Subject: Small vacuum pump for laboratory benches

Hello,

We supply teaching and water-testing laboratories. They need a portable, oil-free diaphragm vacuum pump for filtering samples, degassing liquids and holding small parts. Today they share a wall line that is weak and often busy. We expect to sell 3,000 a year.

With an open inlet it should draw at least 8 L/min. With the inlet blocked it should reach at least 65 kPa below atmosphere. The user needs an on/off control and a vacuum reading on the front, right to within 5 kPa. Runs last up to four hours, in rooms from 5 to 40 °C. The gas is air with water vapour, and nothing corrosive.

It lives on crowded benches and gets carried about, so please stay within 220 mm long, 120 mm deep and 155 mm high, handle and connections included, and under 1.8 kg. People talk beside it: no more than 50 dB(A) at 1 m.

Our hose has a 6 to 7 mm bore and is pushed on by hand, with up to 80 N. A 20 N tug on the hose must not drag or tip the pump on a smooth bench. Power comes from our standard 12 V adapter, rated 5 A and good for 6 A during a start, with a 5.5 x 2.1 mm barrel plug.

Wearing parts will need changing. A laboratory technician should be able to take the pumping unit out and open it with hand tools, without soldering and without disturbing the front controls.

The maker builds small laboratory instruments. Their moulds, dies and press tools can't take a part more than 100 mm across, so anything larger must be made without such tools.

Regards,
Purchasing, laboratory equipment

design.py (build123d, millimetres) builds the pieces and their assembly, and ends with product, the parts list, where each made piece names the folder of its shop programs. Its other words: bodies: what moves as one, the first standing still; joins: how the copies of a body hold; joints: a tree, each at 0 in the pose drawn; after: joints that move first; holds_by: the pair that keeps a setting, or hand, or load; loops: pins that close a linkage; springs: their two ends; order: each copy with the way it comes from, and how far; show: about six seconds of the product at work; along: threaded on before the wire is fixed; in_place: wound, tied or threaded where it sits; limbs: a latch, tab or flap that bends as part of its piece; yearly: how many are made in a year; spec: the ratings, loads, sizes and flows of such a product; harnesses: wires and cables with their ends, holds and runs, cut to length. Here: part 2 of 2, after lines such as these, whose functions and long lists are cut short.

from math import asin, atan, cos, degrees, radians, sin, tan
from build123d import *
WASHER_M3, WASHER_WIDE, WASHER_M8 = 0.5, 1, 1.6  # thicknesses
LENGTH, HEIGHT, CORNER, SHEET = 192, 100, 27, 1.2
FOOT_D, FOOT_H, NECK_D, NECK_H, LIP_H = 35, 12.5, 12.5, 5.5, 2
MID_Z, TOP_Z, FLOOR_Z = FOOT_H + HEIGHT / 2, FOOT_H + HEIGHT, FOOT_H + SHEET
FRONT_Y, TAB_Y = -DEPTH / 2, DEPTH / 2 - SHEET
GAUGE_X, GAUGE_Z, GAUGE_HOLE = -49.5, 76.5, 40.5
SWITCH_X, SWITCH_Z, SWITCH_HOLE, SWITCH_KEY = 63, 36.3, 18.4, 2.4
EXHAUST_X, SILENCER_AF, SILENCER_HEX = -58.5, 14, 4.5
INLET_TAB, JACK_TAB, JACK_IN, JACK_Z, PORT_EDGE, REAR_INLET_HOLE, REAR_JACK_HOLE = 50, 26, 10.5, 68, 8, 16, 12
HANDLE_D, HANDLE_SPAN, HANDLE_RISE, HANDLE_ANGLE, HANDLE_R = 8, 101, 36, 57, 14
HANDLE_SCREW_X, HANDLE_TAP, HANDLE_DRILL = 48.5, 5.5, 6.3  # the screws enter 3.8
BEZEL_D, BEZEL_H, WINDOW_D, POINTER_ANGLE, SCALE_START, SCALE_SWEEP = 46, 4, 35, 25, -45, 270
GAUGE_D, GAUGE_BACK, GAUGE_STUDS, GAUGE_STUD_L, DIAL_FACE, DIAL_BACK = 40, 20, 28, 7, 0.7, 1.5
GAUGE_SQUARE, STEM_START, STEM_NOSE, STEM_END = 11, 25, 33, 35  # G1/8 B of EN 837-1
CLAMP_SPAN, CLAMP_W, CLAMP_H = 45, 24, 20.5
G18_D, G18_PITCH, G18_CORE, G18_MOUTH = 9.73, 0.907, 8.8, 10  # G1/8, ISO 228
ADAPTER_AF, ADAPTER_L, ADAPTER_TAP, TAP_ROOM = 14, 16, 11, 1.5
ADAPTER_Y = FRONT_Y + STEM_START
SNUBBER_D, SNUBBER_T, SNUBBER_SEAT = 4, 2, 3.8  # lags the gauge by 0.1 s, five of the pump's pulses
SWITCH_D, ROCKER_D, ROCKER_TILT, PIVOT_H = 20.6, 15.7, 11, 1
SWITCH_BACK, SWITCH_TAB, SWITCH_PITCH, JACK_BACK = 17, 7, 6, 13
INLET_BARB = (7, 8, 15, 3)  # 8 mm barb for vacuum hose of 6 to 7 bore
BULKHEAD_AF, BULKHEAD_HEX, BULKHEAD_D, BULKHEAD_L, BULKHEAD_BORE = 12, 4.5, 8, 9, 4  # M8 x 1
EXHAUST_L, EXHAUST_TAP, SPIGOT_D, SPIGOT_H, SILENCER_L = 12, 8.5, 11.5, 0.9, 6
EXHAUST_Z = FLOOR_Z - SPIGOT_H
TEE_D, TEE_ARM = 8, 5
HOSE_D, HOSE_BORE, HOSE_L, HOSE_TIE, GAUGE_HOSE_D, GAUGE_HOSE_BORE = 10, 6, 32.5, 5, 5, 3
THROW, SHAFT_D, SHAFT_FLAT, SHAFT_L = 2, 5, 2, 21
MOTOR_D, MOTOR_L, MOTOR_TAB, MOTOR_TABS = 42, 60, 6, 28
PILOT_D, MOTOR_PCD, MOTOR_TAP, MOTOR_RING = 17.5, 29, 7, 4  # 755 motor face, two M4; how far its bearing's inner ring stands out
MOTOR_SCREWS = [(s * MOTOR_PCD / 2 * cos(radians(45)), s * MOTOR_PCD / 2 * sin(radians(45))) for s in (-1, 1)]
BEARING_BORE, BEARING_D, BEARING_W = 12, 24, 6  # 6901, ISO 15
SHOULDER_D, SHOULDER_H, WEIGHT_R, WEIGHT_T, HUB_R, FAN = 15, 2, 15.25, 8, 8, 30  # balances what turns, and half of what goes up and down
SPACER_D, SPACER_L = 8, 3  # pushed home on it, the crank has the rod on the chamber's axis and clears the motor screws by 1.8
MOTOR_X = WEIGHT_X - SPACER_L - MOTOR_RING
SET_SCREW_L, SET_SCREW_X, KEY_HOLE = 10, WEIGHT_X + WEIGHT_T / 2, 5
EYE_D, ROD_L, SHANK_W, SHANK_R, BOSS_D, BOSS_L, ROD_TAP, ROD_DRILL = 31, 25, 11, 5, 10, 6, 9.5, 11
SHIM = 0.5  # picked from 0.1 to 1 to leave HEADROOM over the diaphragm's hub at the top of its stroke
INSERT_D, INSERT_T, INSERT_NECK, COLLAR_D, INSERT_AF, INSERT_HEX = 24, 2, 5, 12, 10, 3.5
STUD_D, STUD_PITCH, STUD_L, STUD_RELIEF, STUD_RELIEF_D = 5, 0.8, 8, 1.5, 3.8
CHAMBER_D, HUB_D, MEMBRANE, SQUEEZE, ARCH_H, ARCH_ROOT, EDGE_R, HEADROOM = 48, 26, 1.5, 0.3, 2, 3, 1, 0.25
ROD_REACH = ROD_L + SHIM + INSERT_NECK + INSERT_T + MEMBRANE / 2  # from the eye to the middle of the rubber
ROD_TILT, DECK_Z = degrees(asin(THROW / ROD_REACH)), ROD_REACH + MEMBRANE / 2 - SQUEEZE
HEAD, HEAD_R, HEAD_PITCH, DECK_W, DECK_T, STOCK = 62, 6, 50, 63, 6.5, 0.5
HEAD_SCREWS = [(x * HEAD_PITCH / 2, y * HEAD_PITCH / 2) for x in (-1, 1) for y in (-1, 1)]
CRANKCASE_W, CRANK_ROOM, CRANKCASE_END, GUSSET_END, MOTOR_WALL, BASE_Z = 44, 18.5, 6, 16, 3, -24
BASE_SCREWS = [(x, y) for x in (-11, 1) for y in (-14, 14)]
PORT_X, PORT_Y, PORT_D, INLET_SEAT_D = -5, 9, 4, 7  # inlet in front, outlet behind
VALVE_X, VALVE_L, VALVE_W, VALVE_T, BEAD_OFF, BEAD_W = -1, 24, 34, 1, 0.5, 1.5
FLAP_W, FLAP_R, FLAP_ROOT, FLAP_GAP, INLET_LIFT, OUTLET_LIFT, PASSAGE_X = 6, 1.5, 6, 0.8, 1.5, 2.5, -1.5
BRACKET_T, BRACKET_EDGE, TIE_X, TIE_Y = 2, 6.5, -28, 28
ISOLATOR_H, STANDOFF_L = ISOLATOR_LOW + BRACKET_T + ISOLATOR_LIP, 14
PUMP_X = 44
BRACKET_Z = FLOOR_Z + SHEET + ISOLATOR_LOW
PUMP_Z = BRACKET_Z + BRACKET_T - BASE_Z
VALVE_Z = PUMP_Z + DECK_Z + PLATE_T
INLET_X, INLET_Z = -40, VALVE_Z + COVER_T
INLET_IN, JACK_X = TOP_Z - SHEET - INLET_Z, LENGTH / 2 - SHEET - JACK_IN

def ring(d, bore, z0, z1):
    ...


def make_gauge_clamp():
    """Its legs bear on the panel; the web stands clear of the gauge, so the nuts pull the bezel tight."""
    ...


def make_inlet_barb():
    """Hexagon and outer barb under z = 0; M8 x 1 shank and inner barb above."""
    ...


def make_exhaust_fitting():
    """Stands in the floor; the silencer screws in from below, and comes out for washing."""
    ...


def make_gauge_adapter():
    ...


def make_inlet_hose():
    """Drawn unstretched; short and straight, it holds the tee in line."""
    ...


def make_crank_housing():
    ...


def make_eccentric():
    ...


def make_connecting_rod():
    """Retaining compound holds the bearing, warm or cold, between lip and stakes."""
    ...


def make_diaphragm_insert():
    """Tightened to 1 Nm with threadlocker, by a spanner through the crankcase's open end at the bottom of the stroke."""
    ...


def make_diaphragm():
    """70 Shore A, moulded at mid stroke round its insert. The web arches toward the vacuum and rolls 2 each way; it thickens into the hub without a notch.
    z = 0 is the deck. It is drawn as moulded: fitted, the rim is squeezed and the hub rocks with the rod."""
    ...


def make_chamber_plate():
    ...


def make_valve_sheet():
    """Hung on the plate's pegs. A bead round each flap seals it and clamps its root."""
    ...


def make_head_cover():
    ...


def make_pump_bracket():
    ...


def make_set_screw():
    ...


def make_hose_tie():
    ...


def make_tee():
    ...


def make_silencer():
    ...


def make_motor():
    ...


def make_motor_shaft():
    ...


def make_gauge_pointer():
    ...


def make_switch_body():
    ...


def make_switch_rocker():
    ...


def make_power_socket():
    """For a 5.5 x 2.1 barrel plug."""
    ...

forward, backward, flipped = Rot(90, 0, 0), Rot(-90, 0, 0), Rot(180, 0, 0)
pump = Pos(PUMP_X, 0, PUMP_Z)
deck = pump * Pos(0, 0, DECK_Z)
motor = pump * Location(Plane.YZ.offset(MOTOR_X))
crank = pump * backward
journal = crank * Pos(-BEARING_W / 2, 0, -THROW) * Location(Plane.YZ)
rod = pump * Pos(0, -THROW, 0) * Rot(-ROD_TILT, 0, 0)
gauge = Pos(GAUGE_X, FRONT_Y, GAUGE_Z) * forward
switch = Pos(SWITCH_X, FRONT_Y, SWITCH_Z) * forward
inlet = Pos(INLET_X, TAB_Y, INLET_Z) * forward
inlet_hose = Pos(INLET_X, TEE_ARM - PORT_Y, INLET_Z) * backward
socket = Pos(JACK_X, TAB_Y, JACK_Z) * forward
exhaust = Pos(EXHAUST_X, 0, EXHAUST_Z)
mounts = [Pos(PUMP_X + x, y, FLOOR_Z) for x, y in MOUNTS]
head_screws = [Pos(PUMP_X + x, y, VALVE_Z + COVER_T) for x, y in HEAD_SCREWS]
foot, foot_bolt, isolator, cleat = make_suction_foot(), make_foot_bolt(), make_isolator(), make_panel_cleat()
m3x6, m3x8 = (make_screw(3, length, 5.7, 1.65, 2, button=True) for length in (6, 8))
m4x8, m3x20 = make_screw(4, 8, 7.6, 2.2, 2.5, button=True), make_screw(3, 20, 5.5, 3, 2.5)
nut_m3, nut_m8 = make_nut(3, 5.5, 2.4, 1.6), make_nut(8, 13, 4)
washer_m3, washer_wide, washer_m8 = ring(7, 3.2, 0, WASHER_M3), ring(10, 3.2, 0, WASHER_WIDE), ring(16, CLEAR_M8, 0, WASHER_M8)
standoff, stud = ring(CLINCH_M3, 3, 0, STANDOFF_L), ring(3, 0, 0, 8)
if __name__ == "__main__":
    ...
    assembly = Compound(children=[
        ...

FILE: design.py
        gauge * Rot(0, 0, POINTER_ANGLE) * make_gauge_pointer(),  # Gauge pointer-1
        gauge * Pos(0, 0, -SHEET - CLAMP_H) * make_gauge_clamp(),  # Gauge clamp-1
        *[gauge * Pos(s * GAUGE_STUDS / 2, 0, -SHEET - CLAMP_H) * flipped * nut_m3 for s in (-1, 1)],  # Clamp nut
        Pos(GAUGE_X, ADAPTER_Y + ADAPTER_TAP + TAP_ROOM, GAUGE_Z) * backward * ring(SNUBBER_D, 0, 0, SNUBBER_T),  # Snubber-1
        Pos(GAUGE_X, ADAPTER_Y, GAUGE_Z) * backward * make_gauge_adapter(),  # Gauge adapter-1
        switch * make_switch_body(),  # Switch body-1
        switch * Pos(0, 0, PIVOT_H) * Rot(ROCKER_TILT, 0, 0) * make_switch_rocker(),  # Switch rocker-1
        socket * flipped * make_power_socket(),  # Power socket-1
        inlet * make_inlet_barb(),  # Inlet barb-1
        exhaust * make_exhaust_fitting(),  # Exhaust fitting-1
        Pos(EXHAUST_X, 0, FOOT_H) * make_silencer(),  # Silencer-1
        *[place * Pos(0, 0, SHEET) * washer_m8 for place in (inlet, socket)],  # Bulkhead washer
        *[place * Pos(0, 0, SHEET + WASHER_M8) * nut_m8 for place in (inlet, socket)],  # Bulkhead nut
        Pos(INLET_X, -PORT_Y, INLET_Z) * make_tee(),  # Tee-1
        inlet_hose * make_inlet_hose(),  # Inlet hose-1
        *[inlet_hose * Pos(0, 0, z) * make_hose_tie() for z in (HOSE_TIE, HOSE_L - HOSE_TIE)],  # Hose tie
        pump * make_crank_housing(),  # Crank housing-1
        motor * make_motor(),  # Motor-1
        motor * Rot(0, 0, -90) * make_motor_shaft(),  # Motor shaft-1
        motor * Pos(0, 0, MOTOR_RING) * ring(SPACER_D, SHAFT_D + 0.1, 0, SPACER_L),  # Crank spacer-1
        *[motor * Pos(x, y, MOTOR_WALL) * m4x8 for x, y in MOTOR_SCREWS],  # Motor screw
        journal * Pos(0, 0, -SHOULDER_H) * make_eccentric(),  # Eccentric-1
        crank * Pos(SET_SCREW_X, 0, SHAFT_FLAT + SET_SCREW_L) * make_set_screw(),  # Set screw-1
        journal * ring(15.8, BEARING_BORE, 0, BEARING_W),  # Bearing inner ring-1
        journal * ring(BEARING_D, 15.9, 0, BEARING_W),  # Bearing outer ring-1
        rod * make_connecting_rod(),  # Connecting rod-1
        rod * Pos(0, 0, ROD_L) * ring(BOSS_D, STUD_D + 0.1, 0, SHIM),  # Shim-1
        rod * Pos(0, 0, ROD_L + SHIM) * make_diaphragm_insert(),  # Diaphragm insert-1
        deck * make_diaphragm(),  # Diaphragm-1
        deck * make_chamber_plate(),  # Chamber plate-1
        Pos(PUMP_X, 0, VALVE_Z) * make_valve_sheet(),  # Valve sheet-1
        Pos(PUMP_X, 0, VALVE_Z) * make_head_cover(),  # Head cover-1
        *[place * washer_m3 for place in head_screws],  # Head washer
        *[place * Pos(0, 0, WASHER_M3) * m3x20 for place in head_screws],  # Head screw
        Pos(PUMP_X, 0, BRACKET_Z) * make_pump_bracket(),  # Pump bracket-1
        *[Pos(PUMP_X + x, y, BRACKET_Z) * flipped * washer_m3 for x, y in BASE_SCREWS],  # Bracket washer
        *[Pos(PUMP_X + x, y, BRACKET_Z - WASHER_M3) * flipped * m3x8 for x, y in BASE_SCREWS],  # Bracket screw
        *[place * standoff for place in mounts],  # Standoff
        *[place * Pos(0, 0, SHEET) * isolator for place in mounts],  # Isolator
        *[place * Pos(0, 0, STANDOFF_L) * washer_wide for place in mounts],  # Isolator washer
        *[place * Pos(0, 0, STANDOFF_L + WASHER_WIDE) * m3x6 for place in mounts],  # Isolator screw
    ])


def copies(name, count=4):
    return [f"{name}-{k + 1}" for k in range(count)]


def made(name, material, finish, **more):
    return {name: {"folder": name.lower().replace(" ", "_"), "material": material, "finish": finish, **more}}


def thread(male, d, pitch, start, end):
    return {"male": male, "d": d, "pitch": pitch, "from": start, "to": end}


def put(names, way=None, travel=30):
    step = {"put": [names] if isinstance(names, str) else names}
    return {**step, "from": way, "travel": travel} if way else step


def hose(name, d, bore, barbs, after, *run):
    """Its first end is pushed on at the bench."""
    ends = {key: {"on": on, "by": "fitting", "at": root, "out": out} for key, (on, root, out) in zip("ab", barbs)}
    ends["a"]["after"] = barbs[0][0]
    return {"name": name, "after": after, "ends": ends, "runs": [["a", *run, "b"]],
            "cables": [{"kind": f"NBR hose {d}x{bore}", "d": d, "from": "a", "to": "b"}]}


LEFT, RIGHT, FRONT, BACK, BELOW, ABOVE = [-1, 0, 0], [1, 0, 0], [0, -1, 0], [0, 1, 0], [0, 0, -1], [0, 0, 1]
# Each hose is stretched over two barbs, given as (copy, root, way); the exhaust hose, which alone sees pressure, is tied at both
SUCTION_ENDS = [("Head cover-1", [PUMP_X - HEAD / 2, -PORT_Y, INLET_Z], LEFT), ("Tee-1", [INLET_X + TEE_ARM, -PORT_Y, INLET_Z], RIGHT)]
GAUGE_ENDS = [("Tee-1", [INLET_X - TEE_ARM, -PORT_Y, INLET_Z], LEFT), ("Gauge adapter-1", [GAUGE_X, ADAPTER_Y + ADAPTER_L, GAUGE_Z], BACK)]
EXHAUST_ENDS = [("Head cover-1", [PUMP_X - HEAD / 2, PORT_Y, INLET_Z], LEFT), ("Exhaust fitting-1", [EXHAUST_X, 0, EXHAUST_Z + EXHAUST_L], ABOVE)]
GAUGE = "panel vacuum gauge 40 mm, 0 to -100 kPa, class 2.5, a tick every 2 kPa, G1/8 back connection"
SWITCH = "round snap-in rocker switch, lit, 12 V 10 A"
MOTOR = "DC motor 755, 12 V 20 W 3000 rpm, ball bearings, with suppressor and thermal protector"
BEARING = "sealed ball bearing 6901-2RS C3, 12 x 24 x 6"
WIDE_WASHER = {"bought": "wide washer 3.2 x 10 x 1", "finish": "zinc steel", "material": "steel"}
GAUGE_PARTS = ["Gauge case-1", "Gauge stem-1", "Gauge dial-1", "Gauge lens-1", "Gauge pointer-1"]
POINTER_REST = SCALE_START - POINTER_ANGLE
FLAPS_OPEN = {name: degrees(asin(lift / (FLAP_ROOT + FLAP_W / 2))) for name, lift in (("inlet flap", INLET_LIFT), ("outlet flap", OUTLET_LIFT))}
HUB_AT = [PUMP_X, 0, PUMP_Z + ROD_REACH * cos(radians(ROD_TILT))]
RIM_AT, INSERT_AT = [PUMP_X, 0, PUMP_Z + DECK_Z + SQUEEZE], [PUMP_X, 0, PUMP_Z + ROD_L + SHIM + INSERT_HEX]
ALONG_ROD = [0, sin(radians(ROD_TILT)), cos(radians(ROD_TILT))]
PLUG_AT = [62, 29, 40]
UNDER_VACUUM = ["Inlet barb-1", "Inlet hose-1", "Tee-1", "Gauge adapter-1", "Snubber-1", "Gauge stem-1", "Head cover-1", "Valve sheet-1", "Chamber plate-1", "Diaphragm-1"]

product = {
    "name": "Portable oil-free diaphragm vacuum pump",
    "yearly": 3000,
    "pieces": {
        **made("Shell", "steel DC01", "#38383a paint"),
        **made("Front panel", "steel DC01", "white paint"),
        **made("Chassis", "steel DC01", "zinc steel"),
        **made("Panel cleat", "steel DC01", "#38383a paint"),
        **made("Inlet bracket", "steel DC01", "#38383a paint"),
        **made("Socket bracket", "steel DC01", "#38383a paint"),
        **made("Rear panel", "steel DC01", "white paint"),
        **made("Gauge clamp", "steel DC01", "zinc steel"),
        **made("Pump bracket", "steel DC01", "zinc steel"),
        **made("Roof plate", "steel DC01", "zinc steel"),
        **made("Handle", "stainless steel 304", "stainless steel",
               threads=[thread(False, 3, 0.5, [x, 0, 0], [x, 0, HANDLE_TAP]) for x in (-HANDLE_SCREW_X, HANDLE_SCREW_X)]),
        **made("Suction foot", "rubber NBR", "black rubber"),
        **made("Isolator", "rubber NR", "black rubber"),
        **made("Inlet barb", "brass C360", "brass", threads=[thread(True, BULKHEAD_D, 1, [0, 0, 1.5], [0, 0, BULKHEAD_L])]),
        **made("Exhaust fitting", "brass C360", "brass", threads=[thread(False, G18_D, G18_PITCH, [0, 0, 0], [0, 0, EXHAUST_TAP])]),
        **made("Gauge adapter", "brass C360", "brass", threads=[thread(False, G18_D, G18_PITCH, [0, 0, 0], [0, 0, ADAPTER_TAP])]),
        **made("Inlet hose", "rubber NBR", "black rubber"),
        **made("Crank housing", "aluminium A380", "aluminium",
               threads=[thread(False, 3, 0.5, [x, y, DECK_Z], [x, y, DECK_Z - DECK_T]) for x, y in HEAD_SCREWS]
               + [thread(False, 3, 0.5, [x, y, BASE_Z], [x, y, -CRANK_ROOM]) for x, y in BASE_SCREWS]),
        **made("Eccentric", "mild steel S235", "blackened steel", set=True, threads=[thread(False, 4, 0.7, [0, WEIGHT_R, -WEIGHT_T / 2], [0, THROW + SHAFT_FLAT, -WEIGHT_T / 2])]),
        **made("Connecting rod", "aluminium A380", "aluminium", set=True, threads=[thread(False, STUD_D, STUD_PITCH, [0, 0, ROD_L], [0, 0, ROD_L - ROD_TAP])]),
        **made("Diaphragm insert", "aluminium 6061-T6", "aluminium", threads=[thread(True, STUD_D, STUD_PITCH, [0, 0, -STUD_RELIEF], [0, 0, -STUD_L])]),
        **made("Diaphragm", "rubber NBR", "black rubber"),
        **made("Chamber plate", "PPS-GF40", "#4a4038 plastic"),
        **made("Valve sheet", "rubber NBR", "black rubber"),
        **made("Head cover", "PPS-GF40", "#4a4038 plastic"),
        "Gauge case": {"bought": GAUGE, "finish": "#d5d8dd paint", "material": "steel", "grams": 40,
                       "threads": [thread(True, 3, 0.5, [x, 0, -GAUGE_BACK], [x, 0, -GAUGE_BACK - GAUGE_STUD_L]) for x in (-GAUGE_STUDS / 2, GAUGE_STUDS / 2)]},
        "Gauge stem": {"bought": GAUGE, "finish": "brass", "material": "brass", "grams": 10,
                       "threads": [thread(True, G18_D, G18_PITCH, [0, 0, -STEM_START], [0, 0, -STEM_NOSE])]},
        "Gauge dial": {"bought": GAUGE, "finish": "white paint", "grams": 2},
        "Gauge lens": {"bought": GAUGE, "finish": "clear", "material": "acrylic", "grams": 1.5},
        "Gauge pointer": {"bought": GAUGE, "finish": "black paint", "grams": 0.1},
        "Switch body": {"bought": SWITCH, "finish": "black plastic", "material": "PA6", "grams": 4},
        "Switch rocker": {"bought": SWITCH, "finish": "#0c84cf plastic", "material": "PC", "grams": 1},
        "Motor": {"bought": MOTOR, "finish": "zinc steel", "grams": 260, "threads": [thread(False, 4, 0.7, [x, y, 0], [x, y, -MOTOR_TAP]) for x, y in MOTOR_SCREWS]},
        "Motor shaft": {"bought": MOTOR, "finish": "steel", "grams": 12},
        "Bearing inner ring": {"bought": BEARING, "finish": "steel", "material": "bearing steel 100Cr6", "grams": 4},
        "Bearing outer ring": {"bought": BEARING, "finish": "steel", "material": "bearing steel 100Cr6", "grams": 7},
        "Power socket": {"bought": "JACK 5.5x2.1"},
        "Silencer": {"bought": "flat sintered bronze silencer G1/8", "finish": "nickel", "material": "brass",
                     "threads": [thread(True, G18_D, G18_PITCH, [0, 0, 0], [0, 0, SILENCER_L])]},
        "Tee": {"bought": "barbed reducing tee for hose of 6, 6 and 3 bore", "finish": "white plastic", "material": "PP"},
        "Crank spacer": {"bought": "bearing spacer 5 x 8 x 3", "finish": "steel", "material": "steel"},
        "Shim": {"bought": "shim washer DIN 988 5 x 10 x 0.5", "finish": "steel", "material": "steel"},
        "Snubber": {"bought": "porous polyethylene frit 4 x 2, 5 um", "finish": "white plastic", "material": "HDPE"},
        "Hose tie": {"bought": "cable tie 2.5 x 100, as hose clip", "finish": "white plastic", "material": "PA6"},
        "Tab nut": {"bought": "CLINCH M3"},
        "Foot nut": {"bought": "CLINCH M4"},
        "Chassis nut": {"bought": "CLINCH M3"},
        "Chassis screw": {"bought": "countersunk screw DIN 965 M3x5 with locking patch", "finish": "blackened steel", "material": "steel",
                          "threads": [thread(True, 3, 0.5, [0, 0, -1.2], [0, 0, -4.55])]},
        "Panel stud": {"bought": "capacitor-discharge weld stud M3x8, without flange", "finish": "steel", "material": "mild steel S235",
                       "threads": [thread(True, 3, 0.5, [0, 0, 1], [0, 0, 8])]},
        "Panel washer": {"bought": "ISO7089 M3"},
        "Panel nut": {"bought": "ISO10511 M3"},
        "Standoff": {"bought": "STANDOFF M3x14"},
        "Clamp nut": {"bought": "ISO10511 M3"},
        "Bulkhead nut": {"bought": "ISO4035 M8x1"},  # fitted with threadlocker
        "Bulkhead washer": {"bought": "ISO7089 M8"},
        "Head washer": {"bought": "ISO7089 M3"},
        "Bracket washer": {"bought": "ISO7089 M3"},
        "Isolator washer": WIDE_WASHER,
        "Handle washer": WIDE_WASHER,
        "Foot bolt": {"bought": "ISO4017 M4x6"},
        "Handle screw": {"bought": "ISO4762 M3x8 with locking patch"},
        "Head screw": {"bought": "ISO4762 M3x20 with locking patch"},
        "Rear screw": {"bought": "ISO7380 M3x6 with locking patch"},
        "Isolator screw": {"bought": "ISO7380 M3x6 with locking patch"},
        "Bracket screw": {"bought": "ISO7380 M3x8 with locking patch"},
        "Motor screw": {"bought": "ISO7380 M4x8 with locking patch"},
        "Set screw": {"bought": "ISO4026 M4x10 with locking patch"},
    },
    "bodies": {
        "case": ["Shell-1"],
        "crank": ["Motor shaft-1", "Crank spacer-1", "Eccentric-1", "Set screw-1", "Bearing inner ring-1"],
        "rod": ["Connecting rod-1", "Bearing outer ring-1", "Shim-1", "Diaphragm insert-1"],
        "pointer": ["Gauge pointer-1"],
        "rocker": ["Switch rocker-1"],
    },
    "joins": [
        *[[part, "Shell-1", "weld"] for part in [*copies("Panel cleat", 7), "Inlet bracket-1", "Socket bracket-1"]],  # spot welds
        *[[stud, "Front panel-1", "weld"] for stud in copies("Panel stud")],
        *[[nut, part, "press"] for nut, part in zip(copies("Tab nut", 5), copies("Panel cleat", 7)[4:] + 2 * ["Inlet bracket-1"])],
        *[[nut, "Shell-1", "press"] for nut in copies("Foot nut")],
        *[[part, "Chassis-1", "press"] for part in copies("Chassis nut", 2) + copies("Standoff")],
        *[[rubber, post, "press"] for rubber, post in zip(copies("Isolator"), copies("Standoff"))],
        *[[rubber, "Pump bracket-1", "snap"] for rubber in copies("Isolator")],
        *[[cup, bolt, "overmould"] for cup, bolt in zip(copies("Suction foot"), copies("Foot bolt"))],
        ["Switch body-1", "Front panel-1", "snap"],
        ["Gauge adapter-1", "Gauge stem-1", "glue"],  # anaerobic thread sealant
        ["Snubber-1", "Gauge adapter-1", "press"],
        ["Diaphragm-1", "Crank housing-1", "press"],  # its bead; the head screws clamp its rim, and its hub is vulcanised to the insert
        ["Inlet hose-1", "Inlet barb-1", "press"],
        ["Inlet hose-1", "Tee-1", "press"],
        *[[tie, "Inlet hose-1", "tie"] for tie in copies("Hose tie", 2)],
        *[["Eccentric-1", "Bearing inner ring-1", how] for how in ("press", "stake")],
        *[["Connecting rod-1", "Bearing outer ring-1", how] for how in ("glue", "stake")],  # retaining compound for 150 C
    ],
    "joints": [
        {"name": "crank", "type": "hinge", "on": "case", "moves": "crank", "at": [PUMP_X + MOTOR_X, 0, PUMP_Z], "axis": RIGHT},
        {"name": "big end", "type": "hinge", "on": "crank", "moves": "rod", "at": [PUMP_X, -THROW, PUMP_Z], "axis": RIGHT},
        {"name": "pointer", "type": "hinge", "on": "case", "moves": "pointer", "at": [GAUGE_X, FRONT_Y, GAUGE_Z], "axis": FRONT,
         "range": [POINTER_REST, POINTER_REST + SCALE_SWEEP], "holds_by": "load"},
        {"name": "rocker", "type": "hinge", "on": "case", "moves": "rocker", "at": [SWITCH_X, FRONT_Y - PIVOT_H, SWITCH_Z], "axis": LEFT,
         "range": [0, 2 * ROCKER_TILT], "holds_by": ["Switch rocker-1", "Switch body-1"]},  # 0 is on; the switch's own over-centre spring holds it
    ],
    "loops": [{"between": ["case", "rod"], "type": "slot", "at": HUB_AT, "axis": RIGHT, "along": ABOVE}],
    "springs": [{"copy": "Diaphragm-1", "from": ["case", RIM_AT], "to": ["rod", INSERT_AT]}],  # the rubber flexes between its clamped rim and its bonded hub
    "limbs": [{"name": name, "of": "Valve sheet-1", "axis": axis, "range": [0, FLAPS_OPEN[name]], "at": [PUMP_X + PORT_X + FLAP_ROOT, y, VALVE_Z + VALVE_T / 2],
               "box": [[PORT_X - (FLAP_W + 0.1) / 2, y - (FLAP_W + 0.1) / 2, -1], [PORT_X + FLAP_ROOT, y + (FLAP_W + 0.1) / 2, VALVE_T + 1]]}
              for name, y, axis in (("inlet flap", -PORT_Y, FRONT), ("outlet flap", PORT_Y, BACK))],
    "order": [  # diaphragm and cups come from their moulds on their inserts
        {"group": "rod", "steps": [put("Connecting rod-1"), put(["Bearing outer ring-1", "Bearing inner ring-1"], LEFT), put("Eccentric-1", LEFT)]},
        {"group": "diaphragm", "steps": [put("Diaphragm insert-1"), put("Diaphragm-1", ABOVE)]},
        {"group": "pump", "steps": [
            put("Crank housing-1"), put(["Motor-1", "Motor shaft-1"], LEFT), put(copies("Motor screw", 2), RIGHT, 60),
            put("Crank spacer-1", RIGHT, 50), put("@rod", RIGHT, 50), put("Set screw-1", BACK), put("Shim-1", ABOVE), put("@diaphragm", ALONG_ROD),
            put("Chamber plate-1", ABOVE), put("Valve sheet-1", ABOVE), put("Head cover-1", ABOVE),
            put(copies("Head washer"), ABOVE), put(copies("Head screw"), ABOVE)]},
        {"group": "bracket", "steps": [put("Pump bracket-1"), put(copies("Isolator"), BELOW)]},
        {"group": "tray", "steps": [
            put("Chassis-1"), put(copies("Chassis nut", 2), ABOVE), put(copies("Standoff"), BELOW),
            put("@bracket", ABOVE), put(copies("Isolator washer"), ABOVE), put(copies("Isolator screw"), ABOVE),
            put("@pump", ABOVE), put(copies("Bracket washer"), BELOW), put(copies("Bracket screw"), BELOW)]},
        {"group": "adapter", "steps": [put("Gauge adapter-1"), put("Snubber-1", FRONT)]},
        {"group": "front", "steps": [
            put("Front panel-1"), put(copies("Panel stud"), BACK), put("Gauge clamp-1", BACK), put(GAUGE_PARTS, FRONT, 50), put(copies("Clamp nut", 2), BACK),
            put("@adapter", BACK), put(["Switch body-1", "Switch rocker-1"], FRONT)]},
        {"group": "tee", "steps": [put("Tee-1"), put("Inlet hose-1", BACK), {"put": ["Hose tie-1"], "in_place": "tied"}]},
        *[{"group": cup, "steps": [put(bolt), put(cup, BELOW)]} for cup, bolt in zip(copies("Suction foot"), copies("Foot bolt"))],
        put("Shell-1"), put(copies("Panel cleat"), FRONT), put([*copies("Panel cleat", 7)[4:], "Inlet bracket-1", "Socket bracket-1"], BACK),
        put(copies("Tab nut", 5), FRONT, 90), put(copies("Foot nut"), ABOVE),
        put("Handle-1", ABOVE), put("Roof plate-1", BELOW), put(copies("Handle washer", 2), BELOW), put(copies("Handle screw", 2), BELOW),
        put(["Inlet barb-1", "Power socket-1"], BACK), put(copies("Bulkhead washer", 2), FRONT, 90), put(copies("Bulkhead nut", 2), FRONT, 90),
        put("@tee", FRONT, 70), {"put": ["Hose tie-2"], "in_place": "tied"},
        put("Exhaust fitting-1", ABOVE, 20), put("Silencer-1", BELOW),
        put("@front", FRONT, 60), put(copies("Panel washer"), BACK, 90), put(copies("Panel nut"), BACK, 90),
        put("@tray", BACK, 90), put(copies("Chassis screw", 2), BELOW),
        *[put("@" + cup, BELOW) for cup in copies("Suction foot")],
        put("Rear panel-1", BACK), put(copies("Rear screw", 5), BACK),
    ],
    "harnesses": [
        hose("Gauge hose", GAUGE_HOSE_D, GAUGE_HOSE_BORE, GAUGE_ENDS, "Panel nut-4", 122, [-84, 10, 87], [-68, 29, 80]),
        hose("Suction hose", HOSE_D, HOSE_BORE, SUCTION_ENDS, "Chassis screw-2", 48),
        {**hose("Exhaust hose", HOSE_D, HOSE_BORE, EXHAUST_ENDS, "Chassis screw-2", HOSE_TIE, "head", 109, [-38, 12, 74], "floor", HOSE_TIE),
         "holds": {"head": {"tie": "Head cover-1", "at": [PUMP_X - HEAD / 2 - HOSE_TIE, PORT_Y, INLET_Z], "along": LEFT},
                   "floor": {"tie": "Exhaust fitting-1", "at": [EXHAUST_X, 0, EXHAUST_Z + EXHAUST_L + HOSE_TIE], "along": BELOW}}},
        {"name": "Motor lead", "after": "Bracket screw-4",
         "ends": {"motor": {"on": "Motor-1", "by": "solder", "at": [PUMP_X + MOTOR_X - MOTOR_L - MOTOR_TAB + 1.5, 0, PUMP_Z - 2.4], "out": BELOW, "row": BACK, "pitch": MOTOR_TABS},
                  "plug": {"by": "XT30", "at": PLUG_AT, "out": LEFT, "row": ABOVE, "mates": "Power.plug", "after": "Chassis screw-2"}},
         "holds": {"tie": {"tie": "Pump bracket-1", "at": [PUMP_X + TIE_X, TIE_Y + 3, BRACKET_Z + BRACKET_T + 2], "along": LEFT},
                   "can": {"tie": "Motor-1", "at": [PUMP_X + MOTOR_X - MOTOR_L + 10, MOTOR_D / 2 + 1.6, PUMP_Z], "along": LEFT}},
         "runs": [["plug", 41, "tie", 52, "can", 55, [-42, 14, 30], "motor"]],
         "wires": [["MOTOR+", "plug.1", "motor.1", "AWG20 orange", 1.7], ["0V", "plug.2", "motor.2", "AWG20 black", 1.7]]},
        {"name": "Power", "after": "Panel nut-4",
         "ends": {"socket": {"on": "Power socket-1", "by": "solder", "at": [JACK_X, TAB_Y - JACK_BACK, JACK_Z], "out": FRONT, "row": ABOVE, "pitch": 4, "after": "Bulkhead nut-2"},
                  "switch": {"on": "Switch body-1", "by": "spade 4.8", "at": [SWITCH_X, FRONT_Y + SWITCH_BACK + SWITCH_TAB, SWITCH_Z], "out": BACK, "row": ABOVE, "pitch": SWITCH_PITCH},
                  "plug": {"by": "XT30", "at": PLUG_AT, "out": RIGHT, "row": ABOVE, "mates": "Motor lead.plug", "after": "Chassis screw-2"}},
         "holds": {"fork": {"by": "tape", "on": "Shell-1", "at": [LENGTH / 2 - SHEET - 2.5, 8, 42], "along": BELOW}},
         "runs": [["socket", 40, "fork"], ["fork", 45, "switch"], ["fork", 42, "plug"]],
         "wires": [["+12V", "socket.1", "switch.1", "AWG20 red", 1.7], ["MOTOR+", "switch.2", "plug.1", "AWG20 orange", 1.7],
                   ["0V", "plug.2", "socket.2", "AWG20 black", 1.7], ["0V", "switch.3", "socket.2", "AWG22 black", 0.02]]},
    ],
    "spec": {
        "size": [192, 101.4, 152.5], "grams": 1680, "volts": 12, "watts": 20, "rpm": 3000, "mbar": 260, "range_c": [5, 40],
        "vacuum": UNDER_VACUUM,
        "wetted": [*UNDER_VACUUM, "Exhaust fitting-1", "Silencer-1"],
        "meets": ["air", "water vapour"],
        "mates": [["Inlet barb-1", "hose barb 8", [INLET_X, TAB_Y + BULKHEAD_HEX, INLET_Z], BACK], ["Gauge adapter-1", "G1/8"], ["Exhaust fitting-1", "G1/8"]],
        "loads": [{"on": "Diaphragm insert-1", "newtons": 92, "way": ABOVE, "at": HUB_AT},  # at full vacuum; the head bears as much downward, so none reaches the case
                  {"on": "Handle-1", "newtons": 230, "way": ABOVE, "at": [0, 0, TOP_Z + HANDLE_RISE]},  # pulling all four cups off the bench at once
                  {"on": "Inlet barb-1", "newtons": 100, "way": FRONT, "at": [INLET_X, TAB_Y + BULKHEAD_HEX, INLET_Z]}],  # pushing a hose on
        "flows": [{"of": "air", "bar": -0.75, "bore": 3.5, "in": [INLET_X, TAB_Y + BULKHEAD_HEX + INLET_BARB[2] - 1, INLET_Z], "out": [EXHAUST_X, 0, FOOT_H],
                   "open": FLAPS_OPEN, "shut": dict.fromkeys(FLAPS_OPEN, 0)}],  # the flaps open in turn, never together
    },
    "show": [
        {"move": {"rocker": 2 * ROCKER_TILT, "pointer": POINTER_REST}, "seconds": 1},
        {"move": {"rocker": 0}, "seconds": 0.5},
        *[{"move": {"crank": 90 * k, "outlet flap": FLAPS_OPEN["outlet flap"] * (k % 4 == 2), "inlet flap": FLAPS_OPEN["inlet flap"] * (k % 4 == 0),
                    "pointer": POINTER_REST + 0.75 * SCALE_SWEEP * (1 - 0.85 ** k)}, "seconds": 0.22, "steady": True} for k in range(1, 22)],
    ],
}
